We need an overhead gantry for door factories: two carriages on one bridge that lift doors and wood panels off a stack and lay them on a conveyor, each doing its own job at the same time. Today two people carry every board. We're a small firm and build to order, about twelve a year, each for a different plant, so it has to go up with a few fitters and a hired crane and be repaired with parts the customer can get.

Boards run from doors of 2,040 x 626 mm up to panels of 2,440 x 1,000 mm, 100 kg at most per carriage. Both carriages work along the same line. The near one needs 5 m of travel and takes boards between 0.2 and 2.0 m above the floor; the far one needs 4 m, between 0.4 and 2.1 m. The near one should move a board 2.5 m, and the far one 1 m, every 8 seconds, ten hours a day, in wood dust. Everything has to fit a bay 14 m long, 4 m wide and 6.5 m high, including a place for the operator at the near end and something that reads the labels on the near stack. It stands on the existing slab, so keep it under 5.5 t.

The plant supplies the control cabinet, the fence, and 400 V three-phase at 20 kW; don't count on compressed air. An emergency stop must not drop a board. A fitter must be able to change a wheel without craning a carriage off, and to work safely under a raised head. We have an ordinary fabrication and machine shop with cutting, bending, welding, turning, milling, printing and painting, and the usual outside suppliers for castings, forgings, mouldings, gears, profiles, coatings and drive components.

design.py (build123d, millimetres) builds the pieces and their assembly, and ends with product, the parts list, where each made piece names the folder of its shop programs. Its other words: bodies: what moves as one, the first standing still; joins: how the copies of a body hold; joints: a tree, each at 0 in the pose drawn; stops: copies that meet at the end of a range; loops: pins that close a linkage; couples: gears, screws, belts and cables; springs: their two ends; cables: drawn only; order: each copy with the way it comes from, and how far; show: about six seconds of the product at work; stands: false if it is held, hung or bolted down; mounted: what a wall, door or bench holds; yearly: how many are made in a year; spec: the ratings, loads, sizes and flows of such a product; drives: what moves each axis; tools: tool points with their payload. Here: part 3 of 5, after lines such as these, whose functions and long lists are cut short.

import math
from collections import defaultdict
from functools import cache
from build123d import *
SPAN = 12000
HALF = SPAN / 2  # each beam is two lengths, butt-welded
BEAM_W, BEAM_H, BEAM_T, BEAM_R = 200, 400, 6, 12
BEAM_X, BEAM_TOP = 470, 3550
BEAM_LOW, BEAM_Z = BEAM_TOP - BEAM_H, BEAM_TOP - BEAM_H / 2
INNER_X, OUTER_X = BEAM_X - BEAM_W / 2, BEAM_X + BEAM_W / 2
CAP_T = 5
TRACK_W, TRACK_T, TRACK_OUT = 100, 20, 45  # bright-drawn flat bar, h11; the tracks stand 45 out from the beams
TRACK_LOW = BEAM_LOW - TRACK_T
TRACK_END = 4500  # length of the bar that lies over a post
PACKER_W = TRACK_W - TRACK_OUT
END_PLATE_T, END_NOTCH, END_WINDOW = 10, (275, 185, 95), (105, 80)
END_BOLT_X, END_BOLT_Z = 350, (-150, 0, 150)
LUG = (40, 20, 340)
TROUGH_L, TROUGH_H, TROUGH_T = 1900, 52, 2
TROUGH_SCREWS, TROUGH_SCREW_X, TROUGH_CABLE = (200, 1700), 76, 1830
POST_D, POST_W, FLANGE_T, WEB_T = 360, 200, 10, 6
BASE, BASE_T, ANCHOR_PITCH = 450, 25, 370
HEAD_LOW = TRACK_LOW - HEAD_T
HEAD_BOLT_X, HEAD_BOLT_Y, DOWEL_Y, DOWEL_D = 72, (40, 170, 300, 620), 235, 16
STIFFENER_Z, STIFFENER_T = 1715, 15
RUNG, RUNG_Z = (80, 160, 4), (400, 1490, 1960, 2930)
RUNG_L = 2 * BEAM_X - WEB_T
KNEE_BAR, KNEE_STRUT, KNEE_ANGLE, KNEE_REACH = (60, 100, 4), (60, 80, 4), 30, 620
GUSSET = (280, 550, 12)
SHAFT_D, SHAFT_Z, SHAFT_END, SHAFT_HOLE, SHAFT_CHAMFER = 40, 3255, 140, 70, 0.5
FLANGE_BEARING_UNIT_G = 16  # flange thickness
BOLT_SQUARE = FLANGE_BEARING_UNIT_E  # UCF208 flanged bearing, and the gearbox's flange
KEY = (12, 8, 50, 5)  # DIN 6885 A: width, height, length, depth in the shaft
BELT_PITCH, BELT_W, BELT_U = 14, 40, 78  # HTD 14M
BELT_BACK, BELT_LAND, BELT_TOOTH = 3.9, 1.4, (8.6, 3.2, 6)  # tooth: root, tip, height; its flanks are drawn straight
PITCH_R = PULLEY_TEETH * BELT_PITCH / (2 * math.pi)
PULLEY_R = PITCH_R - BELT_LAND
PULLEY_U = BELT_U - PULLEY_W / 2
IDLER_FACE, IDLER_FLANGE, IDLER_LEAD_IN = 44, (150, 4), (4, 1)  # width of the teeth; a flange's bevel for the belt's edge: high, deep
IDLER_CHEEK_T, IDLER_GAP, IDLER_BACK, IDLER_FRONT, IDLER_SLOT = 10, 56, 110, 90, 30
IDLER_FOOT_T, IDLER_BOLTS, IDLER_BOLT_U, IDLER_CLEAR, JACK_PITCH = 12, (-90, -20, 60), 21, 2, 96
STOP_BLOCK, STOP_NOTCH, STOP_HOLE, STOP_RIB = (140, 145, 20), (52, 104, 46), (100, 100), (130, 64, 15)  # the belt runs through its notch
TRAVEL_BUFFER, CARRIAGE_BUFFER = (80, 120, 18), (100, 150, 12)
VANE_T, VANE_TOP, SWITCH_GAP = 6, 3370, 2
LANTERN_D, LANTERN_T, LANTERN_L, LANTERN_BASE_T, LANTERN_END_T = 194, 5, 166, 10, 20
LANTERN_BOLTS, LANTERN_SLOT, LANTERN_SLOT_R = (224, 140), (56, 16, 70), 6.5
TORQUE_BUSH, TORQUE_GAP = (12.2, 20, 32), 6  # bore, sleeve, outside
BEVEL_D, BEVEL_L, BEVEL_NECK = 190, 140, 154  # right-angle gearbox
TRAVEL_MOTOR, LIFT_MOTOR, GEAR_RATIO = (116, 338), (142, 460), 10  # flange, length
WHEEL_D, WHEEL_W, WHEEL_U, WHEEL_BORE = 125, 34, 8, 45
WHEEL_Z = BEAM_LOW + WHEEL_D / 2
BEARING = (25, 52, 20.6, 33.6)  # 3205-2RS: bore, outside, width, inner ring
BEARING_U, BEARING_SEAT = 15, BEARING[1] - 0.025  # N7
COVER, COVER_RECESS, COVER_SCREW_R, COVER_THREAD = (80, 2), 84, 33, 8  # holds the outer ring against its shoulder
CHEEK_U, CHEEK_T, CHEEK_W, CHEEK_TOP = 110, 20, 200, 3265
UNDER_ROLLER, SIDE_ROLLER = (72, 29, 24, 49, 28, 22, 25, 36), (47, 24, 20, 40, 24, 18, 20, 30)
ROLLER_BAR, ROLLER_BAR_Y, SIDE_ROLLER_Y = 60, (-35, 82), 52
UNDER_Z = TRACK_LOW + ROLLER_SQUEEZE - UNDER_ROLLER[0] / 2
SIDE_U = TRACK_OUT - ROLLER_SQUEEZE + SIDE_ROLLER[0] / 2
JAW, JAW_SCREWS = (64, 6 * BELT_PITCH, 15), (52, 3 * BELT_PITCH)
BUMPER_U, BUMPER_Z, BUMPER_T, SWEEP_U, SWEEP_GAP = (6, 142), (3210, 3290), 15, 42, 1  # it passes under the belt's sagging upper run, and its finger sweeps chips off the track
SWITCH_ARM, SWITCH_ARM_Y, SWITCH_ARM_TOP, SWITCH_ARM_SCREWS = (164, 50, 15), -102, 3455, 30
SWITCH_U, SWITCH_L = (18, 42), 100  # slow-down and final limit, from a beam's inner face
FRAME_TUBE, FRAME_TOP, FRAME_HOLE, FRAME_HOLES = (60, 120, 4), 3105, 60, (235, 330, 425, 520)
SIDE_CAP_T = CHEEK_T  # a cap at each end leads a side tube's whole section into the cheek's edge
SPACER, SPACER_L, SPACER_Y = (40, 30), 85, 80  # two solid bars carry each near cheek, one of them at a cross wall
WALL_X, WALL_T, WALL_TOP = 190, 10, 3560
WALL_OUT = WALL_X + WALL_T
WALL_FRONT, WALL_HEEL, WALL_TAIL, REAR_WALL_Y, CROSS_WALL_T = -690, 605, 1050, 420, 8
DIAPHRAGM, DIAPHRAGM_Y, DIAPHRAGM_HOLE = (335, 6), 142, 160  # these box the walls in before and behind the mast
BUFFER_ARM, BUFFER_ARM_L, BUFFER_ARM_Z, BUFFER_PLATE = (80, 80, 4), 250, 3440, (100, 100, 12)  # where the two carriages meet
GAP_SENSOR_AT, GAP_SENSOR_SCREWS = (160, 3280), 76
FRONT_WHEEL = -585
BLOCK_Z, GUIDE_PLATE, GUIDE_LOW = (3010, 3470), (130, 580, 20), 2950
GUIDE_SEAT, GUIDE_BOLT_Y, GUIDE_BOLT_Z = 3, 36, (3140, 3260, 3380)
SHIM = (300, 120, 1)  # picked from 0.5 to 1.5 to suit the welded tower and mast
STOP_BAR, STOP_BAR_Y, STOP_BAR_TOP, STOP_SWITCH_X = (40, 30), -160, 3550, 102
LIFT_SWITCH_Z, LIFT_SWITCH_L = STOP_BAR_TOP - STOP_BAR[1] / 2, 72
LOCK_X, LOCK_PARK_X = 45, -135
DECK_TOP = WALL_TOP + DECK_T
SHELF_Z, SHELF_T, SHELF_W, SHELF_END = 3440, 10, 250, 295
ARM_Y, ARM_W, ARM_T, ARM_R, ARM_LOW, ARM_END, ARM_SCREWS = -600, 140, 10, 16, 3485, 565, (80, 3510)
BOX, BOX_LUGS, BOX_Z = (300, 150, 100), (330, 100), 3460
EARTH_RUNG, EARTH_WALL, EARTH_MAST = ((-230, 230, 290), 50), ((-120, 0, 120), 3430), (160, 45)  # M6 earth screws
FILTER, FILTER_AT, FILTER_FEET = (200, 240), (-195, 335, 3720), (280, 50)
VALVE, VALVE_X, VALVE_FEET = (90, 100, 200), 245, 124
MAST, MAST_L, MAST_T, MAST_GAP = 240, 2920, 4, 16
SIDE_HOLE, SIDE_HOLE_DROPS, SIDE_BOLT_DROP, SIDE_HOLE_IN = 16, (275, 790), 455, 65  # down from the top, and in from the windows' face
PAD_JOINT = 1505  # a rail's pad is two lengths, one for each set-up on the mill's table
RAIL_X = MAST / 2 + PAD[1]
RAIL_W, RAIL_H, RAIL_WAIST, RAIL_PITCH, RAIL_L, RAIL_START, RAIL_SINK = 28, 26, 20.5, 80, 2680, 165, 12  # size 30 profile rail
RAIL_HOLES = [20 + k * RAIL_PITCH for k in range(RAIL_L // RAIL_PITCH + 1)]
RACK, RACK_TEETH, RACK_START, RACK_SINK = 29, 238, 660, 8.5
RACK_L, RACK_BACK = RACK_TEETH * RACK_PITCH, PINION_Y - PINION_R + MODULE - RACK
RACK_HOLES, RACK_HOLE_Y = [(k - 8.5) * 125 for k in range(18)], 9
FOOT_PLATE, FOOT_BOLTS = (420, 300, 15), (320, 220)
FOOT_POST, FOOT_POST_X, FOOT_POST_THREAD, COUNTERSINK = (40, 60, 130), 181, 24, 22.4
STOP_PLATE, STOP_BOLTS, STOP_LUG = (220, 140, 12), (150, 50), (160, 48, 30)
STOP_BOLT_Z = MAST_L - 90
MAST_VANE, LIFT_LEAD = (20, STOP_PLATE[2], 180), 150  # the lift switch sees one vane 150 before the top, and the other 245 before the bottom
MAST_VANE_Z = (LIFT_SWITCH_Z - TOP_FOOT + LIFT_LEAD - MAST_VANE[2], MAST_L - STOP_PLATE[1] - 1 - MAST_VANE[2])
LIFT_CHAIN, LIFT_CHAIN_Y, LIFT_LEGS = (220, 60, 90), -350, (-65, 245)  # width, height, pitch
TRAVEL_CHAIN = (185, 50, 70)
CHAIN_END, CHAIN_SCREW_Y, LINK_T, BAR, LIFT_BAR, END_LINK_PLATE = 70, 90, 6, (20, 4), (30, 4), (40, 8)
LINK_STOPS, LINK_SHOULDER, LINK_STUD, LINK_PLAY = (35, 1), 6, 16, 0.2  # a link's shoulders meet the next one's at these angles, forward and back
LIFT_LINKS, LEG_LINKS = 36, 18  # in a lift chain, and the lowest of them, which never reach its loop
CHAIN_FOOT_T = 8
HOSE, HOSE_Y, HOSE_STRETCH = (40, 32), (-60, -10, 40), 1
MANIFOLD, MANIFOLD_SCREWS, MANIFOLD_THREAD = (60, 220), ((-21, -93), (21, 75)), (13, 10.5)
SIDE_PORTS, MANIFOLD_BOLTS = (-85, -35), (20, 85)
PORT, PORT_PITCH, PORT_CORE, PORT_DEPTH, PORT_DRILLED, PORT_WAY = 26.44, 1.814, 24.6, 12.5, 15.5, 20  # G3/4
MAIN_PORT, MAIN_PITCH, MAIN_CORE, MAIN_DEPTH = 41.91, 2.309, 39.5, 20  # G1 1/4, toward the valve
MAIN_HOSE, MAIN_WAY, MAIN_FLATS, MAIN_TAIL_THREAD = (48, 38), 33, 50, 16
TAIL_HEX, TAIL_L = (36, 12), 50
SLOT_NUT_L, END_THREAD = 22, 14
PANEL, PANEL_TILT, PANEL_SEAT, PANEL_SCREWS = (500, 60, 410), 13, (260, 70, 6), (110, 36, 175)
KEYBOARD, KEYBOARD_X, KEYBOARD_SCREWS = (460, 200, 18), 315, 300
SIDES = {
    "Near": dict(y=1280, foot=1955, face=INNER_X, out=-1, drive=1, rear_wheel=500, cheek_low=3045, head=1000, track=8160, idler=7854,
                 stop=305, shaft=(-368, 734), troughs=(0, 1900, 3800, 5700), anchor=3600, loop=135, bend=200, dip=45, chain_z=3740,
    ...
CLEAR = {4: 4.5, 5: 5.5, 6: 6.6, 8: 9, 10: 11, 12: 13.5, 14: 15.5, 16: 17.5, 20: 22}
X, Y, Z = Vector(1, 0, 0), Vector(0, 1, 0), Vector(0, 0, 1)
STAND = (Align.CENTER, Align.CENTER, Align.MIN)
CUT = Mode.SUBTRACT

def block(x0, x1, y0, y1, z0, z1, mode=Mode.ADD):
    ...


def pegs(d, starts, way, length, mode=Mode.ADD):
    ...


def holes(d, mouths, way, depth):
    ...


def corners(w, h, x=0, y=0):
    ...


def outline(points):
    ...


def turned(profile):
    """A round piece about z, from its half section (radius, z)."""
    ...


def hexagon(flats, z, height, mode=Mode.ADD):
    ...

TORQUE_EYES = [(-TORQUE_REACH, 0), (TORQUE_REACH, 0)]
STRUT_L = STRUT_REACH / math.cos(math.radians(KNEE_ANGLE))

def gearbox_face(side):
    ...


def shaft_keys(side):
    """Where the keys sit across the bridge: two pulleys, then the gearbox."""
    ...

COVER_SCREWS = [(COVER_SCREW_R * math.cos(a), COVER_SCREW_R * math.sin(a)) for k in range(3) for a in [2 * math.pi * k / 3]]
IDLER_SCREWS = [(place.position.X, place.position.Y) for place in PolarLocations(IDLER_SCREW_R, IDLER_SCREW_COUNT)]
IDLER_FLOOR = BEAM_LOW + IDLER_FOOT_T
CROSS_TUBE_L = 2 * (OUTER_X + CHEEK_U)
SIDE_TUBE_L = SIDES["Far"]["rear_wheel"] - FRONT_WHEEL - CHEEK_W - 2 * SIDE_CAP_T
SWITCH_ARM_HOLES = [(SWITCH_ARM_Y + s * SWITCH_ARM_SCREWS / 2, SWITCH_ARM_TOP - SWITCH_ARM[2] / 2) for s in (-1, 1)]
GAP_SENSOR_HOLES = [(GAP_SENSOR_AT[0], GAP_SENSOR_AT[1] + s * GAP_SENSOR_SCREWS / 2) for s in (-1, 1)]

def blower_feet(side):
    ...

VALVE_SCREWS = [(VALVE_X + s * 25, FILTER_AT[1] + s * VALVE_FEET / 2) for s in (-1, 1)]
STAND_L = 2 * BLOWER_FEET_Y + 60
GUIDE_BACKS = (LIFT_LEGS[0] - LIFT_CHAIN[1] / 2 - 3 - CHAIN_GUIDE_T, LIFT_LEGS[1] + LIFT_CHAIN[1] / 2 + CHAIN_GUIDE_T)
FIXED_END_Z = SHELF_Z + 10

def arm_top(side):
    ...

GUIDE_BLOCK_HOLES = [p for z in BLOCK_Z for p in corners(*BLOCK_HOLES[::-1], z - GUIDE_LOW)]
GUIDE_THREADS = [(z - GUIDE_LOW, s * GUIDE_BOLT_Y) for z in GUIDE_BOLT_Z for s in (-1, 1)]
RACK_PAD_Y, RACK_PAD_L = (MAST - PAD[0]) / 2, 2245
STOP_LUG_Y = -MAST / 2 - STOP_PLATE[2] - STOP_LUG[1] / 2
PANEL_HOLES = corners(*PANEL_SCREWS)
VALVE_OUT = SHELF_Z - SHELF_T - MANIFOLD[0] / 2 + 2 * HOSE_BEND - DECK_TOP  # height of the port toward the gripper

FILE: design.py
def make_valve():
    w, d, h = VALVE
    inlet = FILTER_AT[2] - DECK_TOP
    with BuildPart() as valve:
        block(-w / 2, w / 2, -VALVE_FEET / 2 - 10, VALVE_FEET / 2 + 10, 0, 5)
        Box(w, d, h, align=STAND)
        pegs(70, [(0, 0, h)], Z, 80)  # solenoid
        pegs(30, [(w / 2, 0, 150)], X, 22)  # the solenoid's plug
        pegs(40, [(0, 0, inlet)], -X, w / 2 + TAIL_L)
        pegs(40, [(0, 0, VALVE_OUT)], Y, d / 2 + TAIL_L)
        holes(32, [(0, 0, inlet)], -X, w / 2 + TAIL_L)
        holes(32, [(0, 0, VALVE_OUT)], Y, d / 2 + TAIL_L)
        holes(44, [(0, 0, VALVE_OUT - 22)], Z, inlet - VALVE_OUT + 44)
        holes(CLEAR[8], [(x - VALVE_X, y - FILTER_AT[1], 0) for x, y in VALVE_SCREWS], Z, 5)
    return valve.part


SOCKETS, SOCKET_ROWS, GLAND_L = (20, 60, 100), (26, 60), 22


def make_terminal_box():
    w, h, d = BOX
    with BuildPart() as box:
        with BuildSketch():
            RectangleRounded(w, h, 8)
        extrude(amount=d - 15)
        for x, y in corners(*BOX_LUGS):
            block(x - 16, x + 16, y - 10, y + 10, 0, 4)
        pegs(27, [(s * x, h / 2, z) for s in (-1, 1) for x in SOCKETS for z in SOCKET_ROWS], Y, GLAND_L)  # keyed sockets
        block(3 - w / 2, w / 2 - 3, 3 - h / 2, h / 2 - 3, 4, d, CUT)
        holes(CLEAR[6], [(x, y, 0) for x, y in corners(*BOX_LUGS)], Z, 4)
    return box.part


def make_box_lid():
    w, h, d = BOX
    with BuildPart() as lid:
        with BuildSketch(Plane.XY.offset(d - 15)):
            RectangleRounded(w, h, 8)
        extrude(amount=15)
        pegs(9, [(x, y, d) for x, y in corners(w - 22, h - 22)], Z, 2)
        block(3 - w / 2, w / 2 - 3, 3 - h / 2, h / 2 - 3, d - 15, d - 3, CUT)
    return lid.part


def make_terminal_row():
    with BuildPart() as row:
        block(-125, 20, -22, 13, 4, 11.5)  # 35 mm DIN rail
        with Locations((-52, -4, 11.5)):
            with GridLocations(8.2, 1, 17, 1):
                Box(7.6, 60, 40, align=STAND)
    return row.part


def make_io_module():
    with BuildPart() as module:
        block(30, 125, -50, 40, 4, 60)
        with Locations((77, -5, 60)):
            with GridLocations(22, 50, 4, 2):
                Box(16, 26, 12, align=STAND)
    return module.part


SWITCH_REACH = SWITCH_ARM_TOP - VANE_TOP - SWITCH_GAP
LIFT_SWITCH_Y = -MAST / 2 - STOP_PLATE[2] - SWITCH_GAP - LIFT_SWITCH_L  # where its lead leaves

def make_switch():
    """M12 inductive switch; its lock nut bears on z = 0, and it looks to -z."""
    with BuildPart() as switch:
        pegs(12, [(0, 0, SWITCH_L - SWITCH_REACH)], -Z, SWITCH_L)
        hexagon(17, 0, 4)
    return switch.part


def make_lift_switch():
    with BuildPart() as switch:
        pegs(12, [(0, 0, STOP_BAR_Y - STOP_BAR[0] / 2 - LIFT_SWITCH_Y)], -Z, LIFT_SWITCH_L)
        hexagon(17, 0, 4)
    return switch.part


def make_stack_sensor():
    """Optical distance sensor on its bracket; it looks down beside the spine."""
    with BuildPart() as sensor:
        block(-20, 20, -15, 40, 0, 3)
        block(-20, 20, 37, 40, 0, 130)
        block(-28, 28, 40, 78, 70, 150)
        pegs(26, [(0, 59, 70)], -Z, 12)
        pegs(14, [(28, 59, 130)], X, 16)
        holes(CLEAR[8], [(0, 0, 0)], Z, 3)
    return sensor.part


GAP_PLUG = (14, 43, 40)


def make_gap_sensor():
    """Laser distance sensor; it looks to +z, at the other carriage."""
    with BuildPart() as sensor:
        block(-21, 21, -GAP_SENSOR_SCREWS / 2 - 8, GAP_SENSOR_SCREWS / 2 + 8, 0, 3)
        block(-21, 21, -29, 29, 0, 55)
        pegs(26, [(0, 0, 55)], Z, 3)
        pegs(10, [GAP_PLUG], -Y, 14)
        holes(CLEAR[6], [(0, s * GAP_SENSOR_SCREWS / 2, 0) for s in (-1, 1)], Z, 3)
    return sensor.part


SCREEN, SCREEN_Z, BEZEL, BUTTON_Z, STOP_X = (432, 290), 250, 16, 45, 70


def make_panel_housing():
    """It stands on z = 0 and looks to -y."""
    w, d, h = PANEL
    with BuildPart() as housing:
        block(0, w, -d / 2, d / 2, 0, h)
        fillet(housing.edges().filter_by(Axis.Y), 6)
        block(w / 2 - SCREEN[0] / 2 - BEZEL, w / 2 + SCREEN[0] / 2 + BEZEL, -d / 2, 3 - d / 2, SCREEN_Z - SCREEN[1] / 2 - BEZEL + 6, SCREEN_Z + SCREEN[1] / 2 + BEZEL - 6, CUT)
        pegs(29, [(x, -d / 2, BUTTON_Z) for x in (*range(150, 340, 36), 385, 445)], -Y, 10)  # 22 mm push buttons and selectors
        block(4, w - 4, 6 - d / 2, d / 2 - 4, 18, h - 4, CUT)
        holes(6, [(x, y, 0) for x, y in PANEL_HOLES], Z, 14)
        holes(22, [(STOP_X, -d / 2, BUTTON_Z)], Y, 6)
    return housing.part


def make_panel_bezel():
    with BuildPart() as bezel:
        with BuildSketch(Plane((PANEL[0] / 2, 3 - PANEL[1] / 2, SCREEN_Z), x_dir=X, z_dir=-Y)):
            Rectangle(SCREEN[0] + 2 * BEZEL, SCREEN[1] + 2 * BEZEL - 12)
            Rectangle(*SCREEN, mode=CUT)
        extrude(amount=3)
    return bezel.part


def make_panel_screen():
    with BuildPart() as screen:
        with Locations((PANEL[0] / 2, 1.5 - PANEL[1] / 2, SCREEN_Z)):
            Box(SCREEN[0], 3, SCREEN[1])
    return screen.part


def make_stop_button():
    return turned([(0, -6), (11, -6), (11, 0), (15, 0), (15, 10), (11, 12), (11, 22), (20, 24), (20, 31), (14, 36), (0, 37)])


def make_keyboard():
    w, d, h = KEYBOARD
    with BuildPart() as keyboard:
        with BuildSketch():
            RectangleRounded(w, d, 8)
        extrude(amount=h - 3)
        with Locations((0, 10, h - 3)):
            with GridLocations(1, 24, 1, 5):
                Box(w - 50, 19, 3, align=STAND)
        holes(6, [(s * KEYBOARD_SCREWS / 2, 0, 0) for s in (-1, 1)], Z, 10)
    return keyboard.part


def make_scanner():
    """Barcode scanner in its yoke; z points down from the boom."""
    with BuildPart() as scanner:
        block(-20, 20, -15, 110, 0, 3)
        block(-20, 20, 85, 110, 0, 40)
        with BuildSketch(Plane.YZ):
            with Locations((100, 85)):
                RectangleRounded(150, 100, 30)
        extrude(amount=40, both=True)
        pegs(50, [(0, 100, 135)], Z, 14)
        pegs(14, [(0, 25, 70)], -Y, 14)
        holes(CLEAR[8], [(0, 0, 0)], Z, 3)
    return scanner.part


def make_scanner_box():
    with BuildPart() as box:
        with BuildSketch():
            with Locations((35, 0)):
                RectangleRounded(130, 110, 8)
        extrude(amount=55)
        block(-15, 15, -85, 85, 0, 3)
        holes(CLEAR[8], [(0, s * 70, 0) for s in (-1, 1)], Z, 3)
    return box.part


LAMP_REACH, LAMP_Z = 130, 120


def make_lamp_stem():
    with BuildPart() as stem:
        block(-20, 20, -15, LAMP_REACH + 20, 0, 3)
        with Locations((0, LAMP_REACH, 3)):
            add(turned([(0, 0), (20, 0), (20, 25), (10, 30), (10, LAMP_Z - 30), (35, LAMP_Z - 20), (35, LAMP_Z - 3), (0, LAMP_Z - 3)]))
        holes(CLEAR[8], [(0, 0, 0)], Z, 3)
    return stem.part


def make_lamp_dome():
    return turned([(32, 0), (35, 0), (35, 70), (29, 76), (0, 76), (0, 73), (28, 73), (32, 69)])


def make_slot_nut():
    half = [(8.6, -4.3), (8.6, -6.8), (4.9, -11.3)]
    with BuildPart() as nut:
        extrude(Plane.YZ * outline(half + [(-y, z) for y, z in half[::-1]]), SLOT_NUT_L / 2, both=True)
        holes(8, [(0, 0, 0)], -Z, 12)
    return nut.part


TAIL_THREAD = 9.5


def hose_tail(port, length, flats, hose, bore):
    collar = TAIL_HEX[1]
    r, end = (hose[1] + HOSE_STRETCH) / 2, collar + TAIL_L
    with BuildPart() as tail:
        add(turned([(0, -length), (port / 2, -length), (port / 2, 0), (r, 0), (r, end - 14), (r + 0.4, end - 14), (r - 1.5, end), (0, end)]))
        hexagon(flats, 0, collar)
        holes(bore, [(0, 0, -length)], Z, end + length)
    return tail.part


def make_hose_tail():
    return hose_tail(PORT, TAIL_THREAD, TAIL_HEX[0], HOSE, PORT_WAY)


def make_main_hose_tail():
    return hose_tail(MAIN_PORT, MAIN_TAIL_THREAD, MAIN_FLATS, MAIN_HOSE, MAIN_WAY)


VACUUM_SWITCH_L = 56


def make_vacuum_switch():
    """In its G3/4 adapter; the plug is on the axis."""
    with BuildPart() as switch:
        add(turned([(0, -TAIL_THREAD), (PORT / 2, -TAIL_THREAD), (PORT / 2, 0), (14, 0), (14, VACUUM_SWITCH_L - 14), (7, VACUUM_SWITCH_L - 12), (7, VACUUM_SWITCH_L), (0, VACUUM_SWITCH_L)]))
        hexagon(32, 0, 10)
    return switch.part


# A path is a start, a heading and moves: a length, or (radius, degrees), to the left if positive.
def follow(start, heading, moves, s):
    """The point and heading that lie s along a path."""
    x, y, a = *start, math.radians(heading)
    for move in moves:
        if isinstance(move, tuple):
            r = math.copysign(move[0], move[1])
            run = min(s, r * math.radians(move[1]))
            x, y, a = x + r * (math.sin(a + run / r) - math.sin(a)), y - r * (math.cos(a + run / r) - math.cos(a)), a + run / r
        else:
            run = min(s, move)
            x, y = x + run * math.cos(a), y + run * math.sin(a)
        s -= run
    return x, y, a


def path_length(moves):
    return sum(m[0] * math.radians(abs(m[1])) if isinstance(m, tuple) else m for m in moves)


CHAIN_SEAT, BRACKET_T = BEAM_TOP + TROUGH_T, 5


def travel_path(side):
    """In y and z: from the anchor toward the operator's end, round the loop and down to the carriage's arm."""
    size = SIDES[side]
    r, dip, low = size["bend"], math.radians(size["dip"]), CHAIN_SEAT + TRAVEL_CHAIN[1] / 2
    slope = (low + 2 * r - size["chain_z"] - 2 * r * (1 - math.cos(dip))) / math.sin(dip)
    level = size["y"] + ARM_Y + CHAIN_END / 2 - size["loop"] - 2 * r * math.sin(dip) - slope * math.cos(dip)
    start = size["anchor"] + CHAIN_END / 2
    return (start, low), 180, [start - size["loop"], (r, -180 - size["dip"]), slope, (r, size["dip"]), level]


@cache
def travel_chain(side):
    """Along its path in the xy plane, with its width along z."""
    (width, height, pitch), path, size = TRAVEL_CHAIN, travel_path(side), SIDES[side]
    length, inner = path_length(path[2]), width / 2 - LINK_T
    count = round(length / pitch)
    step = length / count

    def at(s, out):
        x, y, a = follow(*path, s)
        return x - out * math.sin(a), y + out * math.cos(a)

    notch = [(-6, height / 2), (0, height / 2 - 12), (6, height / 2)]
    edge = lambda way: [at(0, way * height / 2), *[at(k * step + s, way * out) for k in range(1, count) for s, out in notch], at(length, way * height / 2)]
    eyes = [Wire.make_circle(height / 6, Plane((*at((k + 0.3) * step, 0), 0))) for k in range(1, count - 1)]
    strand = Solid.extrude(Face(Wire.make_polygon(edge(1) + edge(-1)[::-1]), eyes), Z * LINK_T)
    bar = Solid.make_box(*BAR, 2 * inner, Plane((-BAR[0] / 2, -BAR[1] / 2, -inner)))
    bars = [Location((*at(s, out), 0), math.degrees(follow(*path, s)[2])) * bar for k in range(1, count - 1) for s in [(k + 0.5) * step] for out in (6 - height / 2, height / 2 - 6)]
    with BuildPart() as brackets:
        for y, z in ((size["anchor"], CHAIN_SEAT), (size["y"] + ARM_Y, arm_top(side))):
            block(y - CHAIN_END / 2, y + CHAIN_END / 2, z, z + BRACKET_T, -inner, inner)
            holes(CLEAR[6], [(y, z, s * TROUGH_SCREW_X) for s in (-1, 1)], Y, BRACKET_T)
    return strand.moved(Pos(0, 0, inner)).fuse(strand.moved(Pos(0, 0, -width / 2)), *bars, *brackets.solids())


def chain_part(side, keep, gap):
    """A travel chain is its fixed part, the run in the trough, and its moving part, the loop that glides on this with the carriage."""
    level = Plane((0, CHAIN_SEAT + TRAVEL_CHAIN[1] + gap, 0), z_dir=Y)
    return split(travel_chain(side), level, keep).solids().sort_by(SortBy.VOLUME)[-1]


def make_chain_run(side):
    return chain_part(side, Keep.BOTTOM, LINK_PLAY)


def make_chain_loop(side):
    return chain_part(side, Keep.TOP, 2 * LINK_PLAY)


def make_lift_link(eye=True, stud=True, hole=0):
    """Along x from the eye to the stud; it bends toward -y. An end link has one of the two, and a plate with two holes on its +y side."""
    width, height, pitch = LIFT_CHAIN
    r, inner, lap, length = height / 2, width / 2 - LINK_T, (LINK_T - LINK_PLAY) / 2, CHAIN_END if hole else pitch
    tongue, (low, high) = height - 2 * LINK_SHOULDER, [r * math.tan(math.radians(stop / 2)) for stop in LINK_STOPS]
    start = [(low, -r), (0, 0), (high, r)] if eye else [(0, -r), (0, r)]
    end = [(length - high, r), (length, 0), (length - low, -r)] if stud else [(length, r), (length, -r)]
    with BuildPart() as link:
        extrude(Plane.XY.offset(inner) * outline(start + end), LINK_T, dir=Z)
        if eye:
            holes(tongue + 2 * LINK_PLAY, [(0, 0, inner)], Z, LINK_T - lap)
            pegs(tongue, [(0, 0, width / 2)], -Z, lap)
            holes(LINK_STUD + LINK_PLAY, [(0, 0, width / 2)], -Z, LINK_T)
        if stud:
            holes(tongue + 2 * LINK_PLAY, [(length, 0, width / 2)], -Z, LINK_T - lap)
            pegs(tongue, [(length, 0, inner)], Z, lap)
            pegs(LINK_STUD, [(length, 0, inner)], Z, LINK_T)
        mirror(about=Plane.XY)
        if hole:
            with Locations((length / 2, r - END_LINK_PLATE[1] / 2)):
                Box(*END_LINK_PLATE, 2 * inner)
            holes(hole, [(length / 2, r, s * CHAIN_SCREW_Y) for s in (-1, 1)], -Y, END_LINK_PLATE[1])
        else:
            with Locations((length / 2, r - LIFT_BAR[1]), (length / 2, LIFT_BAR[1] - r)):
                Box(*LIFT_BAR, 2 * inner)
    return link.part


def make_fixed_end_link():
    return make_lift_link(eye=False, hole=CLEAR[8])


def make_chain_leg():
    """The links above the mast's foot, with the moving end link. They always hang straight, and are drawn as one"""
    (width, _, pitch), link, end = LIFT_CHAIN, make_lift_link(), make_lift_link(stud=False, hole=8)
    with BuildPart() as leg:
        with Locations(*[(k * pitch, 0) for k in range(LEG_LINKS)]):
            add(link)
        with Locations((LEG_LINKS * pitch, 0)):
            add(end)
        pegs(LINK_STUD + 2 * LINK_PLAY, [((k + 1) * pitch, 0, z) for k in range(LEG_LINKS) for z in (-width / 2, width / 2 - LINK_T)], Z, LINK_T)
    return leg.part


LIFT_BEND = (LIFT_LEGS[1] - LIFT_LEGS[0]) / 2


def lift_chain_ends(side):
    """Outer face and lower edge of the moving end, then of the fixed end."""
    return [(LIFT_LEGS[0] - LIFT_CHAIN[1] / 2, SIDES[side]["foot"] + 5), (LIFT_LEGS[1] + LIFT_CHAIN[1] / 2, FIXED_END_Z)]


@cache
def lift_pins(side, lift=0):
    """A lift chain's pins in -x and z, from the carriage up over the loop and down to the mast's foot, which has risen by lift."""
    pitch, (low, high) = LIFT_CHAIN[2], [z + CHAIN_END for _, z in lift_chain_ends(side)]
    centre = (LIFT_LINKS * pitch - math.pi * LIFT_BEND + low + lift + high) / 2
    for _ in range(5):  # the loop rolls on until the last pin lies in the moving end
        pins, s = [(-LIFT_LEGS[1], high)], 0
        for _ in range(LIFT_LINKS):
            s += pitch
            for _ in range(4):
                pin = follow(pins[0], 90, [centre - high, (LIFT_BEND, -180), math.inf], s)[:2]
                s += pitch - math.dist(pins[-1], pin)
            pins.append(pin)
        centre += (low + lift - pins[-1][1]) / 2
    return pins


def link_ways(pins):
    return [(Vector(b) - Vector(a)).normalized() for a, b in zip(pins, pins[1:])]


def link_bends(pins):
    """The angle of each link to the one before it."""
    ways = link_ways(pins)
    return [math.degrees(math.atan2(a.cross(b).Z, a.dot(b))) for a, b in zip([Y, *ways], ways)]


# ======== Where every copy goes, and in which order
places, bodies, group_steps = defaultdict(list), defaultdict(list, frame=[]), []
joins, joints, couples, stops, springs, loops, drives, tools, cables, mounted = ([] for _ in range(10))


class Station:
    """A frame of reference on one body, in which copies are placed and fitted."""

    def __init__(self, place=Location(), body="frame"):
        self.place, self.body = place, body

    def on(self, body):
        return Station(self.place, body)

    def point(self, p):
        return [round(v, 3) for v in (self.place * Pos(*p)).position]

    def way(self, v):
        return [round(c, 4) for c in Vector(self.point(Vector(v) * 1000)) / 1000 - Vector(self.point((0, 0, 0))) / 1000]

    def put(self, piece, at=(0, 0, 0), x=None, z=Z):
        x = x or (Y if abs(Vector(z).X) > 0.9 else X)
        places[piece].append(self.place * Plane(at, x_dir=x, z_dir=z).location)
        bodies[self.body].append(f"{piece}-{len(places[piece])}")
        return bodies[self.body][-1]

    def step(self, copies, way=Z, travel=300):
        return {"put": [copies] if isinstance(copies, str) else list(copies), "from": self.way(way), "travel": travel}

    def path(self, copies, *moves):
        return {"put": [copies] if isinstance(copies, str) else list(copies), "path": [self.way(move) for move in moves]}

    def screws(self, piece, points, way, travel=None):
        """Fasteners whose heads look along way."""
        return self.step([self.put(piece, p, z=way) for p in points], way, travel or int(piece.rpartition("x")[2]) + 5)

    def hinge(self, name, at, axis):
        joints.append({"name": name, "type": "hinge", "on": self.body, "moves": name, "at": self.point(at), "axis": self.way(axis)})
        return self.on(name)

    def cable(self, d, finish, *through):
        """Each stop is (point, direction), or (station, point, direction) on another body."""
        stops_ = [stop if len(stop) == 3 else (self, *stop) for stop in through]
        cables.append({"d": d, "finish": finish, "through": [[s.body, s.point(p), s.way(Vector(v).normalized())] for s, p, v in stops_]})


def group(steps):
    """Builds steps aside, and gives the name to put them by."""
    group_steps.append({"group": f"group {len(group_steps) + 1}", "steps": steps})
    return "@" + group_steps[-1]["group"]


def join(kind, copy, *others):
    joins.extend([copy, other, kind] for other in others)


def in_place(*copies):
    return {"put": list(copies), "in_place": "threaded"}


WORLD = Station()
ENDS = {"Near": WORLD, "Far": Station(Pos(0, SPAN, 0) * Rot(0, 0, 180))}  # y runs from this end toward the middle; the drive is on +x


def earth_screws(at, points, way, travel=30):
    """Each lead has a lug and a screw of its own; the lugs point up, and the paint is taken off under them."""
    return [at.step([at.put("Earth lug", p, Z, way) for p in points], way, travel), at.path([at.put("Cap screw M6x8", Vector(p) + way, z=way) for p in points], way * 20, Z * 250)]


def terminal_box(at, origin, x, z):
    box = [at.put(piece, origin, x, z) for piece in ("Terminal box", "Terminal row", "IO module", "Box lid")]
    face = Plane(origin, x_dir=x, z_dir=z)
    return [at.step(box, z, 150), at.screws("Cap screw M6x12", [face.from_local_coords((a, b, 4)) for a, b in corners(*BOX_LUGS)], z, 250)]


def end_frame(side):
    """Two welded I-posts and their rungs; all welds are MAG fillets."""
    at, posts, webs = ENDS[side], [], []
    for s in (-1, 1):
        x = s * BEAM_X
        web = at.put("Post web", (x - WEB_T / 2, POST_D / 2, BASE_T), Y, X)
        flanges = [at.put("Post flange", (x, y, BASE_T)) for y in (FLANGE_T / 2, POST_D - FLANGE_T / 2)]
        base, head = at.put("Base plate", (x, POST_D / 2, 0)), at.put(f"{side} head plate", (x, 0, HEAD_LOW))
        ribs = [at.put("Stiffener", (x + w * WEB_T / 2, POST_D / 2, STIFFENER_Z - w * STIFFENER_T / 2), w * X, w * Z) for w in (-1, 1)]
        join("weld", web, *flanges, *ribs)
        for flange in flanges:
            join("weld", flange, base, head, *ribs)
        steps = [at.step(web), at.step(flanges[0], -Y), at.step(flanges[1], Y), at.step(ribs[0], -X), at.step(ribs[1], X), at.step(base, -Z), at.step(head)]
        if side == "Near":
            middle, a = HEAD_LOW - KNEE_BAR[1] / 2, math.radians(KNEE_ANGLE)
            bar, cap = at.put("Knee bar", (x, POST_D, middle), X, Y), at.put("Knee cap", (x, POST_D + KNEE_REACH, middle), X, Y)
            strut = at.put("Knee strut", (x, POST_D, HEAD_LOW - KNEE_BAR[1] - STRUT_L * math.sin(a)), (0, -math.sin(a), math.cos(a)), (0, math.cos(a), math.sin(a)))
            join("weld", bar, flanges[1], head, cap, strut)
            join("weld", strut, flanges[1])
            steps += [at.step(bar, -Z), at.step(cap, Y), at.step(strut, X)]
        else:
            gusset = at.put("Gusset", (x - GUSSET[2] / 2, POST_D, HEAD_LOW), Y, X)
            join("weld", gusset, flanges[1], head)
            steps.append(at.step(gusset, X))
        posts.append(group(steps))
        webs.append(web)
        mounted.append(base)
    rungs = [at.put("Box rung" if side == "Near" and z == RUNG_Z[-1] else "Rung", (-RUNG_L / 2, POST_D / 2, z), Y, X) for z in RUNG_Z]
    for rung in rungs:
        join("weld", rung, *webs)
    frame = group([at.step(posts[0]), at.step(rungs, X), at.step(posts[1], X, 400)])
    feet = [p for s in (-1, 1) for p in corners(ANCHOR_PITCH, ANCHOR_PITCH, s * BEAM_X, POST_D / 2)]
    anchors = at.screws("Floor anchor", [(x, y, BASE_T) for x, y in feet], Z, 60)
    mounted.extend(anchors["put"])
    return [at.step(frame), anchors]


# Cap screws are class 12.9, hexagon bolts 8.8. Screws in tapped holes on what moves, and the rollers' nuts, get threadlocker.
def beside(side, s, u):
    """x of a place u out from the face of beam s."""
    return s * (SIDES[side]["face"] + SIDES[side]["out"] * u)


def upright(at, piece, x, out, ends, z):
    """A piece whose x points along out and whose y points up, between two places along the bridge."""
    way = out.cross(Z)
    return at.put(piece, (x, min(ends) if way.Y > 0 else max(ends), z), out, way)


def level(at, piece, x, out, y, way, heights):
    """A plate whose x points along out and whose y along way, between two heights."""
    up = out.cross(way)
    return at.put(piece, (x, y, min(heights) if up.Z > 0 else max(heights)), out, up)


def mast_ends(side):
    """Where the mast stands along the bridge when the carriage meets its buffers."""
    size, reach = SIDES[side], TRAVEL_BUFFER[1] + BUMPER_T + CHEEK_W / 2
    wheels = sorted(ENDS[side].point((0, y, 0))[1] for y in (size["stop"] + reach, SHAFT_END + size["idler"] - IDLER_FRONT - STOP_BLOCK[2] - reach))
    return [y - wheel for y, wheel in zip(wheels, (FRONT_WHEEL, size["rear_wheel"]))]


def beam(s):
    """One beam with all that is welded to it. Gives its group, and the steps that bolt it down and fit its buffers."""
    halves = [WORLD.put(f"{'Front' if s < 0 else 'Rear'} beam {name}", (s * BEAM_X, y, BEAM_Z)) for name, y in (("near", 0), ("far", HALF))]
    join("weld", *halves)
    steps, bolts = [WORLD.step(halves[0]), WORLD.step(halves[1], Y)], []
    for (side, at), half, b in zip(ENDS.items(), halves, (s, -s)):
        size, x = SIDES[side], b * BEAM_X
        out, middle = b * size["out"], TRACK_LOW + TRACK_T / 2
        for wall in (-1, 1) if side == "Near" else (b,):
            doubler = at.put("Doubler", (x + wall * (BEAM_W / 2 - BEAM_T), SHAFT_END, SHAFT_Z), Y, -wall * X)
            join("weld", doubler, half)
            steps.append(at.step(doubler, -Y))
        track_x = beside(side, b, TRACK_OUT - TRACK_W / 2)
        track = at.put("Post track", (track_x, 0, middle), out * X, Y)
        rest = at.put("Inner track" if side == "Near" else "Outer track", (track_x, TRACK_END, middle), out * X, Y)
        packer = at.put(f"{side} packer", (x - out * (BEAM_W - PACKER_W) / 2, 0, middle), -out * X, Y)
        lug = at.put("End lug", (b * END_BOLT_X, END_PLATE_T - CAP_T + LUG[1] / 2, BEAM_Z))
        cap = at.put("Beam cap", (x, 0, BEAM_Z), X, -Y)
        back, height = size["stop"] - STOP_BLOCK[2], BEAM_LOW + STOP_HOLE[1]
        stop = upright(at, "Stop block", beside(side, b, 0), out * X, (back, size["stop"]), BEAM_LOW)
        rib = level(at, "Stop rib", beside(side, b, 0), out * X, back, -Y, (height - STOP_RIB[2] / 2, height + STOP_RIB[2] / 2))
        join("weld", half, track, packer, lug, cap)
        join("weld", rest, track, *halves)  # the two bars are butt-welded, and the seam is ground flush on all three running faces
        join("weld", stop, track, rib)
        join("weld", half, stop, rib)
        steps += [at.step([track, packer], -Z), at.step(rest, -Z), at.step(lug, -b * X), at.step(cap, -Y), at.step(stop, Z, 450), at.step(rib, Z, 450)]
        for y, way in zip(mast_ends(side), (Y, -Y)) if b > 0 else ():
            vane = level(WORLD, "Switch vane", s * INNER_X, -s * X, y + SWITCH_ARM_Y, way, (VANE_TOP - VANE_T, VANE_TOP))
            join("weld", vane, halves[y > HALF])
            steps.append(WORLD.step(vane, -s * X, 100))
        dowel = at.put("Dowel", (x + out * HEAD_BOLT_X, DOWEL_Y, HEAD_LOW + 1))  # its holes are reamed together once the beams run parallel
        join("press", dowel, track)
        buffer = at.put("Travel buffer", (beside(side, b, STOP_HOLE[0]), size["stop"], height), z=Y)
        end_buffers[side, b] = buffer
        bolts += [at.path([at.put(piece, (x + a * HEAD_BOLT_X, y, z), z=-Z) for y in HEAD_BOLT_Y], -Z * 50, a * X * 200)
                  for piece, z in (("Washer M16", HEAD_LOW), ("Hex bolt M16x40", HEAD_LOW - 3)) for a in (-1, 1)]
        bolts += [at.path(dowel, -Z * 45, out * X * 200), at.step(buffer, Y, 40)]
    return group(steps), bolts


end_buffers, idler_buffers, shaft_parts = {}, {}, {}


def servo(at, rotor, name, origin, x, z):
    return [at.put(f"{name} {piece}", origin, x, z) for piece in ("servo case", "stator", "brake", "encoder")] + [rotor.put(f"{name} rotor", origin, x, z)]


def travel_drive(side):
    """Gives the steps by stage: each bearing, the shaft, its pulleys, and the gearmotor."""
    at, size, name = ENDS[side], SIDES[side], side.lower()
    turning = at.hinge(f"{name} shaft", (0, SHAFT_END, SHAFT_Z), X)
    axis = lambda x: (x, SHAFT_END, SHAFT_Z)
    square = lambda x: [(x, y, z) for y, z in corners(BOLT_SQUARE, BOLT_SQUARE, SHAFT_END, SHAFT_Z)]
    shaft = turning.put(f"{side} shaft", axis(0), Z, X)
    keys = [turning.put("Key 12x8x50", (x, SHAFT_END, SHAFT_Z + SHAFT_D / 2 - KEY[3]), Z, X) for x in shaft_keys(side)]
    bearings, pulleys, wheels = {}, [], {}
    for s, key in zip((-1, 1), keys):
        out = s * size["out"] * X
        unit = [on.put(f"Bearing {piece}", axis(beside(side, s, 0)), Y * out.X, out) for on, piece in ((at, "housing"), (at, "outer ring"), (turning, "inner ring"))]
        bearings[s] = [at.step(unit, out, 100), at.screws("Cap screw M14x40", square(beside(side, s, FLANGE_BEARING_UNIT_G)), out)]
        wheel = [turning.put(piece, axis(beside(side, s, PULLEY_U)), Z, out) for piece in ("Pulley", "Taper bush")]
        wheels[s] = wheel[0]
        join("clamp", wheel[1], shaft)
        pulleys += [at.step(key, Z, 30), at.step(wheel, s * X, 180 if s < 0 else 540)]
    face, gear, (start, end) = OUTER_X, [], size["shaft"]
    if side == "Near":  # through the hole in the front beam
        gear = [at.step(turning.put("Shaft washer", axis(start), z=-X), -X, 250), turning.screws("Cap screw M10x20", [axis(start - 4)], -X, 250)]
    if side == "Far":
        lantern = [at.put("Lantern base", axis(face), Y, X), at.put("Lantern tube", axis(face), Y, X), at.put("Lantern end", axis(face + LANTERN_L - LANTERN_END_T), Y, X)]
        join("weld", lantern[1], lantern[0], lantern[2])
        gear = [at.step(group([at.step(piece, X) for piece in lantern]), X, 350),
                at.screws("Cap screw M10x30", [(face + LANTERN_BASE_T, y, z) for y, z in corners(*LANTERN_BOLTS, SHAFT_END, SHAFT_Z)], X)]
        face += LANTERN_L
    eyes, arm = [(face, SHAFT_END + y, SHAFT_Z) for y, _ in TORQUE_EYES], at.put("Torque arm", axis(face + TORQUE_GAP), Y, X)
    bushes = [[at.put(piece, eye, z=X) for piece in ("Bush sleeve", "Bush rubber")] for eye in eyes]
    join("press", arm, *[rubber for _, rubber in bushes])
    face = gearbox_face(side)
    top = (face + BEVEL_L / 2, SHAFT_END, SHAFT_Z + BEVEL_NECK)
    motor = servo(at, at.hinge(f"{name} travel rotor", top, Z), "Travel", top, -Y, Z)
    hollow = turning.put("Hollow shaft", axis(face), Z, X)
    gearmotor = group([at.step(arm), *[at.step(bush, X, 40) for bush in bushes], at.step([at.put("Bevel case", axis(face), Y, X), hollow, *motor], X, 50),
                       at.screws("Cap screw M14x160", square(face + BEVEL_L), X)])
    gear += [at.step(keys[2], Z, 30), at.step(gearmotor, X, 220), at.screws("Cap screw M12x55", [(face + TORQUE_GAP, y, z) for _, y, z in eyes], X),
             at.step(turning.put("Shaft washer", axis(end), z=X), X, 30), turning.screws("Thread lock screw M10x20", [axis(end + 4)], X)]
    couples.append({"follows": f"{name} travel rotor", "drive": f"{name} shaft", "ratio": GEAR_RATIO, "between": [motor[-1], hollow], "unit": True})
    # 11 N m rated and 33 peak, through 10 : 1 at 95 %, on the pulley's pitch radius
    drives.append({"joint": f"{name} travel", "by": [motor[1], motor[-1]], "rated": 1460, "peak": 4390, "speed": 2000, "brake": True})
    shaft_parts[side] = wheels
    return bearings, shaft, pulleys, gear


def covered(turning, origin, way):
    """The steps that screw a cover over a bearing's outer ring."""
    face = Plane(origin, x_dir=Y, z_dir=way)
    return [turning.step(turning.put("Bearing cover", origin, Y, way), way, 30), turning.screws("Cap screw M4x8", [face.from_local_coords((x, y, COVER[1])) for x, y in COVER_SCREWS], way)]


def flanged(turning, origin, way):
    """The steps that screw a flange to one side of an idler."""
    face = Plane(origin, x_dir=Y, z_dir=way)
    return [turning.step(turning.put("Idler flange", origin, Y, way), way, 30),
            turning.screws("Countersunk screw M4x12", [face.from_local_coords((x, y, IDLER_FLANGE[1])) for x, y in IDLER_SCREWS], way)]  # with threadlocker


def idler(side, s, jaws):
    """The idler in its bracket, and the belt, with the jaws that take it."""
    at, size, name = ENDS[side], SIDES[side], side.lower()
    y, out, u = SHAFT_END + size["idler"], s * size["out"] * X, lambda v: beside(side, s, v)
    foot, front = level(at, "Idler foot", u(0), out, y, -Y, (BEAM_LOW, IDLER_FLOOR)), y - IDLER_FRONT - STOP_BLOCK[2]
    cheeks = [at.put("Idler cheek", (u(BELT_U + a * (IDLER_GAP + IDLER_CHEEK_T) / 2) + IDLER_CHEEK_T / 2, y, SHAFT_Z), -Y, -X) for a in (-1, 1)]
    jack = at.put("Jack plate", (u(BELT_U), y + IDLER_BACK, SHAFT_Z), X, Y)
    stop = upright(at, "Stop block", u(IDLER_CLEAR), out, (front, y - IDLER_FRONT), IDLER_FLOOR)
    join("weld", foot, *cheeks, stop)
    for plate in (jack, stop):
        join("weld", plate, *cheeks)
    bracket = group([at.step(foot), at.step(cheeks), at.step(jack, Y), at.step(stop)])
    turning = at.hinge(f"{name} idler {(s + 3) // 2}", (u(BELT_U), y, SHAFT_Z), X)
    wheel = turning.put("Idler", (u(BELT_U), y, SHAFT_Z), z=out)
    rings = [on.put(piece, (u(BELT_U - BEARING[2] / 2), y, SHAFT_Z), z=out) for on, piece in ((at, "Inner ring"), (turning, "Outer ring"))]
    join("press", rings[1], wheel)
    sleeves = [at.put("Idler sleeve", (u(BELT_U + a * BEARING[2] / 2), y, SHAFT_Z), z=a * out) for a in (-1, 1)]
    pack = group([at.step(wheel), at.step(rings, out, 60), *covered(turning, (u(BELT_U + BEARING[2] / 2), y, SHAFT_Z), out),
                  *[step for a in (1, -1) for step in flanged(turning, (u(BELT_U + a * IDLER_FACE / 2), y, SHAFT_Z), a * out)],
                  at.step(sleeves[0], -out, 60), at.step(sleeves[1], out, 60)])
    belt = at.put(f"{side} belt", (u(BELT_U) - BELT_W / 2, SHAFT_END, SHAFT_Z), Y, X)
    idler_buffers[side, s] = at.put("Travel buffer", (u(IDLER_CLEAR + STOP_HOLE[0]), front, IDLER_FLOOR + STOP_HOLE[1]), z=-Y)
    clamps = jaws[s if side == "Near" else -s]
    couples.append({"follows": turning.body, "drive": f"{name} shaft", "between": [wheel, shaft_parts[side][s]], "belt": belt})
    couples.extend({"follows": f"{name} shaft", "drive": f"{name} travel", "ratio": at.way(Y)[1] * math.degrees(1 / PITCH_R), "between": [jaw, shaft_parts[side][s]], "belt": belt} for jaw in clamps)
    return [at.step(bracket, out, 100), at.screws("Cap screw M12x30", [(u(IDLER_BOLT_U), y - w, IDLER_FLOOR) for w in IDLER_BOLTS], Z), at.step(idler_buffers[side, s], -Y, 40),
            at.step(pack, Z, 400), at.step(at.put("Idler axle", (u(BELT_U), y, SHAFT_Z), Y, X), out, 140),
            at.step([at.put("Nut M8", (u(BELT_U + a * JACK_PITCH / 2), y + IDLER_BACK, SHAFT_Z), Z, -Y) for a in (-1, 1)], Z, 150),  # these lock the jack screws
            at.screws("Hex bolt M8x130", [(u(BELT_U + a * JACK_PITCH / 2), y + IDLER_BACK + IDLER_CHEEK_T, SHAFT_Z) for a in (-1, 1)], Y),  # threaded to the head; they set each run of the belt to 2.2 kN
            in_place(belt),
            *[step for steps in clamps.values() for step in steps]]


def running_gear(side, at, s, y, number, cheek):
    """One corner of a carriage. Gives its roller block, and the steps that fit wheel and rollers."""
    name, out, inward = side.lower(), s * SIDES[side]["out"] * X, Y if y < 0 else -Y
    u = lambda v: beside(side, s, v)
    bar = at.put("Right roller block" if inward.cross(-out).Z > 0 else "Left roller block", (u(CHEEK_U - ROLLER_BAR / 2), y, UNDER_Z), -out, inward)
    join("weld", bar, cheek)
    axis = lambda v: (u(v), y, WHEEL_Z)
    turning = at.hinge(f"{name} wheel {number}", axis(BEARING_U + BEARING[2] / 2), X)
    wheel, axle = turning.put("Wheel", axis(WHEEL_U), z=out), at.put("Wheel axle", axis(0), z=out)
    rings = [at.put("Inner ring", axis(BEARING_U), z=out), turning.put("Outer ring", axis(BEARING_U), z=out)]
    join("press", rings[1], wheel)
    unit = group([at.step(wheel), at.step(rings, out, 50), *covered(turning, axis(BEARING_U + BEARING[2]), out), at.step(axle, out, 50),
                  at.step(at.put("Large washer M10", axis(BEARING_U), z=-out), -out, 30), at.screws("Hex bolt M10x20", [axis(BEARING_U - 2.5)], -out)])
    steps = [at.step(unit, -out, 80), at.step(at.put("Washer M20", axis(CHEEK_U + CHEEK_T), z=out), out, 150), at.step(at.put("Lock nut M20", axis(CHEEK_U + CHEEK_T + 3), z=out), out, 150)]
    for piece, roller, origin, way in (("Under", UNDER_ROLLER, (u(CHEEK_U - ROLLER_BAR), y, UNDER_Z), -out),
                                       ("Side", SIDE_ROLLER, (u(SIDE_U), y + inward.Y * SIDE_ROLLER_Y, UNDER_Z + ROLLER_BAR / 2), Z)):
        steps.insert(0, at.step(at.put(f"{piece} roller nut", Vector(origin) - way * roller[6], z=-way), -way, 130))
        rolling = at.hinge(f"{name} {piece.lower()} roller {number}", Vector(origin) + way * 15, way)
        steps.insert(0, at.step([at.put(f"{piece} roller stud", origin, z=way), *[rolling.put(f"{piece} roller {part}", origin, z=way) for part in ("ring", "tyre")]], way, 60))
    return bar, steps

def carriage(side):
    """The welded tower with its running gear and guide blocks. Gives the station, its group, the belt jaws, and what the stops meet."""
    size, name = SIDES[side], side.lower()
    at = Station(Pos(0, size["y"], 0), f"{name} carriage")
    walls = {s: at.put("Tower wall", (WALL_X if s > 0 else -WALL_OUT, 0, 0), Y, X) for s in (-1, 1)}
    crosses = [at.put("Cross wall", (0, y + CROSS_WALL_T, 0), X, -Y) for y in (WALL_FRONT, REAR_WALL_Y)]
    crosses += [at.put("Diaphragm", (0, s * DIAPHRAGM_Y, FRAME_TOP + DIAPHRAGM[0] / 2), X, s * Y) for s in (-1, 1)]
    bar = at.put("Stop bar", (0, STOP_BAR_Y, STOP_BAR_TOP - STOP_BAR[1] / 2), Y, X)
    shelf, deck = at.put("Chain shelf", (0, LIFT_CHAIN_Y, SHELF_Z - SHELF_T)), at.put("Deck", (0, 0, WALL_TOP))
    guides = [at.put(f"{side} chain guide", (x, LIFT_CHAIN_Y, SHELF_Z), Z, way) for x, way in zip(GUIDE_BACKS, (X, -X))]
    for wall in walls.values():
        join("weld", wall, *crosses, bar, shelf, deck)
    join("weld", shelf, *guides)
    welding = [at.step(walls[-1]), at.step([*crosses, bar], X), at.step(walls[1], X), at.step([shelf, deck]), at.step(guides)]
    if size["stand"]:
        stands = [at.put("Blower stand", (x, size["blower"][1] - STAND_L / 2, DECK_TOP + size["stand"] / 2), -X, Y) for x, _ in blower_feet(side)[::2]]
        join("weld", deck, *stands)
        welding.append(at.step(stands))
    axles, middle = (FRONT_WHEEL, size["rear_wheel"]), FRAME_TOP - FRAME_TUBE[1] / 2
    if side == "Far":
        members = [at.put("Cross tube", (-CROSS_TUBE_L / 2, y + a * (CHEEK_W - FRAME_TUBE[0]) / 2, middle), Y, X) for y, a in zip(axles, (-1, 1))]
        for member in members:
            join("weld", member, *walls.values())
        welding.append(at.step(members, -Z))
    fitting, jaws, met = [], defaultdict(dict), {}
    for s in (-1, 1):
        out, cheeks, (start, toward) = s * size["out"] * X, [], size["buffer_arm"]
        root, way = Vector(s * (WALL_OUT + BUFFER_ARM[0] / 2), start, BUFFER_ARM_Z), toward * Y
        arm, face = at.put("Buffer arm", root, z=way), at.put("Buffer plate", root + way * BUFFER_ARM_L, z=way)
        join("weld", arm, walls[s], face)
        welding += [at.step(arm, s * X), at.step(face, way)]
        if side == "Near":  # these meet the far carriage's plates, with the masts 2054 apart and the towers still 164
            fitting.append(at.step(at.put("Carriage buffer", root + way * (BUFFER_ARM_L + BUFFER_PLATE[2]), z=way), way, 30))
        for k, y in enumerate(axles):
            a = 2 * k - 1
            cheek = at.put(f"{side} cheek", (beside(side, s, CHEEK_U + CHEEK_T / 2) + a * CHEEK_T / 2, y, WHEEL_Z), -a * Y, -a * X)
            bumper = met[s, k] = upright(at, "Bumper", beside(side, s, 0), out, [y + a * (CHEEK_W / 2 + t) for t in (0, BUMPER_T)], BEAM_LOW)
            join("weld", bumper, cheek)
            block_, steps = running_gear(side, at, s, y, s + 2 + k, cheek)
            parts = [at.step(cheek), at.step(block_, -out)]
            first = ENDS[side].point((0, SHAFT_END, 0))[1] - size["y"]  # each cheek has the jaws for one end of the belt; they sit on its teeth
            jaw_y = first + a * math.ceil((a * (y - first) + 60) / BELT_PITCH) * BELT_PITCH
            x, land = beside(side, s, BELT_U), SHAFT_Z - PULLEY_R
            fixed = at.put("Fixed jaw", (x, jaw_y, SHAFT_Z - PITCH_R - BELT_BACK - JAW[2] / 2), X, Y)
            toothed = at.put("Toothed jaw", (x, jaw_y, land), X, -Z)
            join("weld", fixed, cheek)
            parts += [at.step(fixed, -out), at.step(bumper, a * Y)]
            screws = [at.put("Cap screw M6x35", (*p, land + JAW[2])) for p in corners(*JAW_SCREWS, x, jaw_y)]
            jaws[s][toothed] = [at.path(toothed, Z * 8, a * Y * 130), at.path(screws, Z * 150, Y * 1000) if side == "Near" and k else at.step(screws, Z, 40)]  # from behind, under the deck
            if side == "Near":
                spacers = [at.put("Cheek spacer", (s * (WALL_OUT + SPACER[0] / 2), y + a * SPACER_Y, FRAME_TOP + 5)) for a in (-1, 1)]
                for spacer in spacers:
                    join("weld", spacer, walls[s], cheek)  # all round; bevelled where the land is too narrow for a fillet
                parts.append(at.step(spacers, out))
            else:
                join("weld", cheek, members[k])
            welding.append(at.step(group(parts), s * X))
            fitting += steps
            cheeks.append(cheek)
        if side == "Far":
            end = Vector(beside(side, s, CHEEK_U + CHEEK_T - FRAME_TUBE[0] / 2), FRONT_WHEEL + CHEEK_W / 2 + SIDE_CAP_T, middle)
            member = at.put("Side tube", end, X, Y)
            caps = [at.put("Side tube cap", end, X, -Y), at.put("Side tube cap", end + Y * SIDE_TUBE_L, X, Y)]
            for cap, cheek in zip(caps, cheeks):
                join("weld", cap, member, cheek)  # all round; the flush seams are bevelled and welded through
            welding.append(at.step(group([at.step(member), at.step(caps[0], -Y), at.step(caps[1], Y)]), -Z))
        plate = met["plate", s] = at.put("Guide plate", (s * (WALL_X - SHIM[2] - GUIDE_PLATE[2]), 0, GUIDE_LOW), Z, -s * X)
        runners = [at.put("Runner block", (s * RAIL_X, 0, z), Z, s * X) for z in BLOCK_Z]
        guide = group([at.step(plate), at.step(runners, -s * X, 50), at.screws("Cap screw M10x30", [(s * (WALL_X - SHIM[2]), y, GUIDE_LOW + z) for z, y in GUIDE_BLOCK_HOLES], s * X)])
        fitting += [at.path(at.put("Guide shim", (s * WALL_X, 0, GUIDE_BOLT_Z[1]), Z, -s * X), -s * X * 30, -Z * 650), at.path(guide, -s * X * 30, -Z * 650),
                    at.screws("Cap screw M12x25", [(s * WALL_OUT, y, GUIDE_LOW + z) for z, y in GUIDE_THREADS], s * X)]
    met["bar"], pin, d = bar, at.put("Lock pin", (LOCK_PARK_X, STOP_BAR_Y, STOP_BAR_TOP)), size["drive"]
    join("rests", pin, bar)  # parked
    switches[side] = [at.step(at.put("Switch arm", (d * WALL_OUT, SWITCH_ARM_Y, SWITCH_ARM_TOP), d * X)), at.screws("Cap screw M6x20", [(d * WALL_X, y, z) for y, z in SWITCH_ARM_HOLES], -d * X),
                      at.screws("Travel switch", [(d * (INNER_X - u), SWITCH_ARM_Y, SWITCH_ARM_TOP) for u in SWITCH_U], Z, 120), at.step(pin, Z, 120)]
    if side == "Far":
        fitting += [at.step(at.put("Gap sensor", (GAP_SENSOR_AT[0], WALL_FRONT, GAP_SENSOR_AT[1]), X, -Y), -Y, 150),
                    at.screws("Cap screw M6x12", [(x, WALL_FRONT - 3, z) for x, z in GAP_SENSOR_HOLES], -Y, 80)]
    fitting.append(at.step(at.put("Lift switch", (STOP_SWITCH_X, STOP_BAR_Y - STOP_BAR[0] / 2, LIFT_SWITCH_Z), z=-Y), -Y, 70))
    fitting += earth_screws(at, [(x, WALL_FRONT + CROSS_WALL_T, EARTH_WALL[1]) for x in (size["drive"] * EARTH_WALL[0][2], 0)], Y)
    manifold_, cuffs = manifold_with_tails(at, "Tower manifold", LIFT_LEGS[1], SHELF_Z - SHELF_T)
    fitting += [at.step(manifold_, -Z, 80), at.screws("Cap screw M8x20", [(LIFT_LEGS[1] + x, LIFT_CHAIN_Y + y, SHELF_Z) for x, y in MANIFOLD_SCREWS], Z),
                *cuffs, *terminal_box(at, (0, WALL_FRONT, BOX_Z), X, -Y)]
    return at, group([at.step(group(welding)), *fitting]), jaws, met


switches = {}


def manifold_with_tails(at, piece, x, top):
    """Gives its group, and the steps that put the hoses' ends on."""
    half, end = MANIFOLD[0] / 2, (x, LIFT_CHAIN_Y + MANIFOLD[1] / 2, top - MANIFOLD[0] / 2)
    body, inward = at.put(piece, (x, LIFT_CHAIN_Y, top - half), -X, Y), -X if x > 0 else X
    ports = [([(x, LIFT_CHAIN_Y + y, top) for y in HOSE_Y], Y, Z, inward)]
    if piece == "Tower manifold":
        ports, steps = ports + [([end], X, Y, -Z, "Main hose")], [at.step(body)]
    else:
        ports += [([(x + s * half, LIFT_CHAIN_Y + y, top - half) for y in SIDE_PORTS], Z, s * X, -Z) for s in (-1, 1)]
        steps = [at.step(body), at.step(at.put("Vacuum switch", end, z=Y), Y, 20)]
    tails, cuffs = zip(*[hose_ends(at, *port) for port in ports])
    return group([*steps, *tails]), cuffs


def hose_ends(at, points, flats, way, clip, hose="Hose"):
    """The step for the tails, and that for the hose cuffs on them."""
    tails, cuffs = [at.put(f"{hose} tail", p, flats, way) for p in points], [at.put(f"{hose} cuff", p, clip, way) for p in points]
    for pair in zip(cuffs, tails):
        join("press", *pair)
    return at.step(tails, way, 20), at.step(cuffs, way, 55)


def mast(side):
    """Gives the mast's station, its group, the steps for its stop plate, its buffers and its rack."""
    size, d = SIDES[side], SIDES[side]["drive"]
    at = Station(Pos(0, size["y"], size["foot"]), f"{side.lower()} mast")
    shells = [at.put("Mast shell", (0, s * MAST / 2, 0), Z, -s * Y) for s in (-1, 1)]
    pads = [at.put(piece, (s * MAST / 2, 0, z), -s * Y) for piece, z in (("Rail pad", 0), ("Upper rail pad", PAD_JOINT)) for s in (-1, 1)]
    middle = RACK_START + RACK_L / 2
    rack_pad = at.put("Rack pad", (d * MAST / 2, RACK_PAD_Y, middle + d * RACK_PAD_L / 2), Y, -d * Z)
    foot = at.put("Foot plate", (0, 0, -FOOT_PLATE[2]))
    chain_foot = at.put("Chain foot", (lift_chain_ends(side)[0][0] - CHAIN_FOOT_T, LIFT_CHAIN_Y, 0), Y, X)
    for shell in shells:
        join("weld", shell, *pads, foot)
    vanes = [at.put("Mast vane", (STOP_SWITCH_X, -(MAST + MAST_VANE[1]) / 2, z)) for z in MAST_VANE_Z]
    join("weld", shells[0], *vanes)
    for lower, upper in zip(pads, pads[2:]):
        join("weld", lower, upper)
    join("weld", rack_pad, shells[1])
    join("weld", chain_foot, foot, shells[0])
    steps = [at.step(shells[0]), *[at.step(bar, way) for bar, way in zip(pads, (-X, X) * 2)], at.step(shells[1], Y), at.step(rack_pad, d * X), at.step(foot, -Z), at.step(chain_foot, -Y), at.step(vanes, -Y)]
    steps = [at.step(group(steps)), *earth_screws(at, [(lift_chain_ends(side)[0][0], LIFT_CHAIN_Y + EARTH_MAST[0], EARTH_MAST[1])], X)]
    for s in (-1, 1):
        steps += [at.step(at.put("Rail", (s * RAIL_X, 0, RAIL_START), Z, s * X), s * X, 120),
                  at.screws("Cap screw M8x25", [(s * (RAIL_X + RAIL_H - RAIL_SINK), 0, RAIL_START + z) for z in RAIL_HOLES], s * X, 45)]
    bolt = Vector(-MAST / 2, SIDE_HOLE_IN - MAST / 2, MAST_L - SIDE_BOLT_DROP)
    steps += [at.screws("Hex bolt M10x20", [bolt], -X), at.path(at.put("Lock nut M10", bolt + X * MAST_T, z=X), X * 100, Z * (SIDE_BOLT_DROP + 30))]
    rack = at.put("Rack", (d * RAIL_X, RACK_BACK, middle), -d * Z, d * X)
    buffers = [at.put("Buffer", (s * FOOT_POST_X, 0, FOOT_POST[2])) for s in (-1, 1)]
    steps += [at.step(rack, d * X, 120), at.screws("Cap screw M8x30", [(d * (RAIL_X + RACK - RACK_SINK), RACK_BACK + RACK_HOLE_Y, middle + z) for z in RACK_HOLES], d * X, 45),
              at.step([at.put("Foot post", (s * FOOT_POST_X, 0, 0)) for s in (-1, 1)], Y),
              at.screws("Countersunk screw M10x35", [(s * FOOT_POST_X, 0, -FOOT_PLATE[2]) for s in (-1, 1)], -Z), at.step(buffers, Z, 40)]
    face = -MAST / 2
    plate = at.put("Stop plate", (0, face, MAST_L - STOP_PLATE[1] / 2), X, -Y)
    lug = at.put("Stop lug", (0, STOP_LUG_Y, MAST_L - STOP_LUG[2] / 2), Y, X)
    join("weld", plate, lug)
    top = at.put("Buffer", (0, STOP_BAR_Y, MAST_L - STOP_LUG[2]), z=-Z)
    bolts = corners(*STOP_BOLTS, 0, STOP_BOLT_Z)
    stop = [at.step(group([at.step(plate), at.step(lug, -Y), at.step(top, -Z, 40)]), -Y, 100), at.screws("Hex bolt M10x30", [(x, face - STOP_PLATE[2], z) for x, z in bolts], -Y),
            at.step([at.put("Lock nut M10", (x, face + MAST_T, z), z=Y) for x, z in bolts], Y, 40)]
    return at, group(steps), stop, (top, buffers[0]), rack
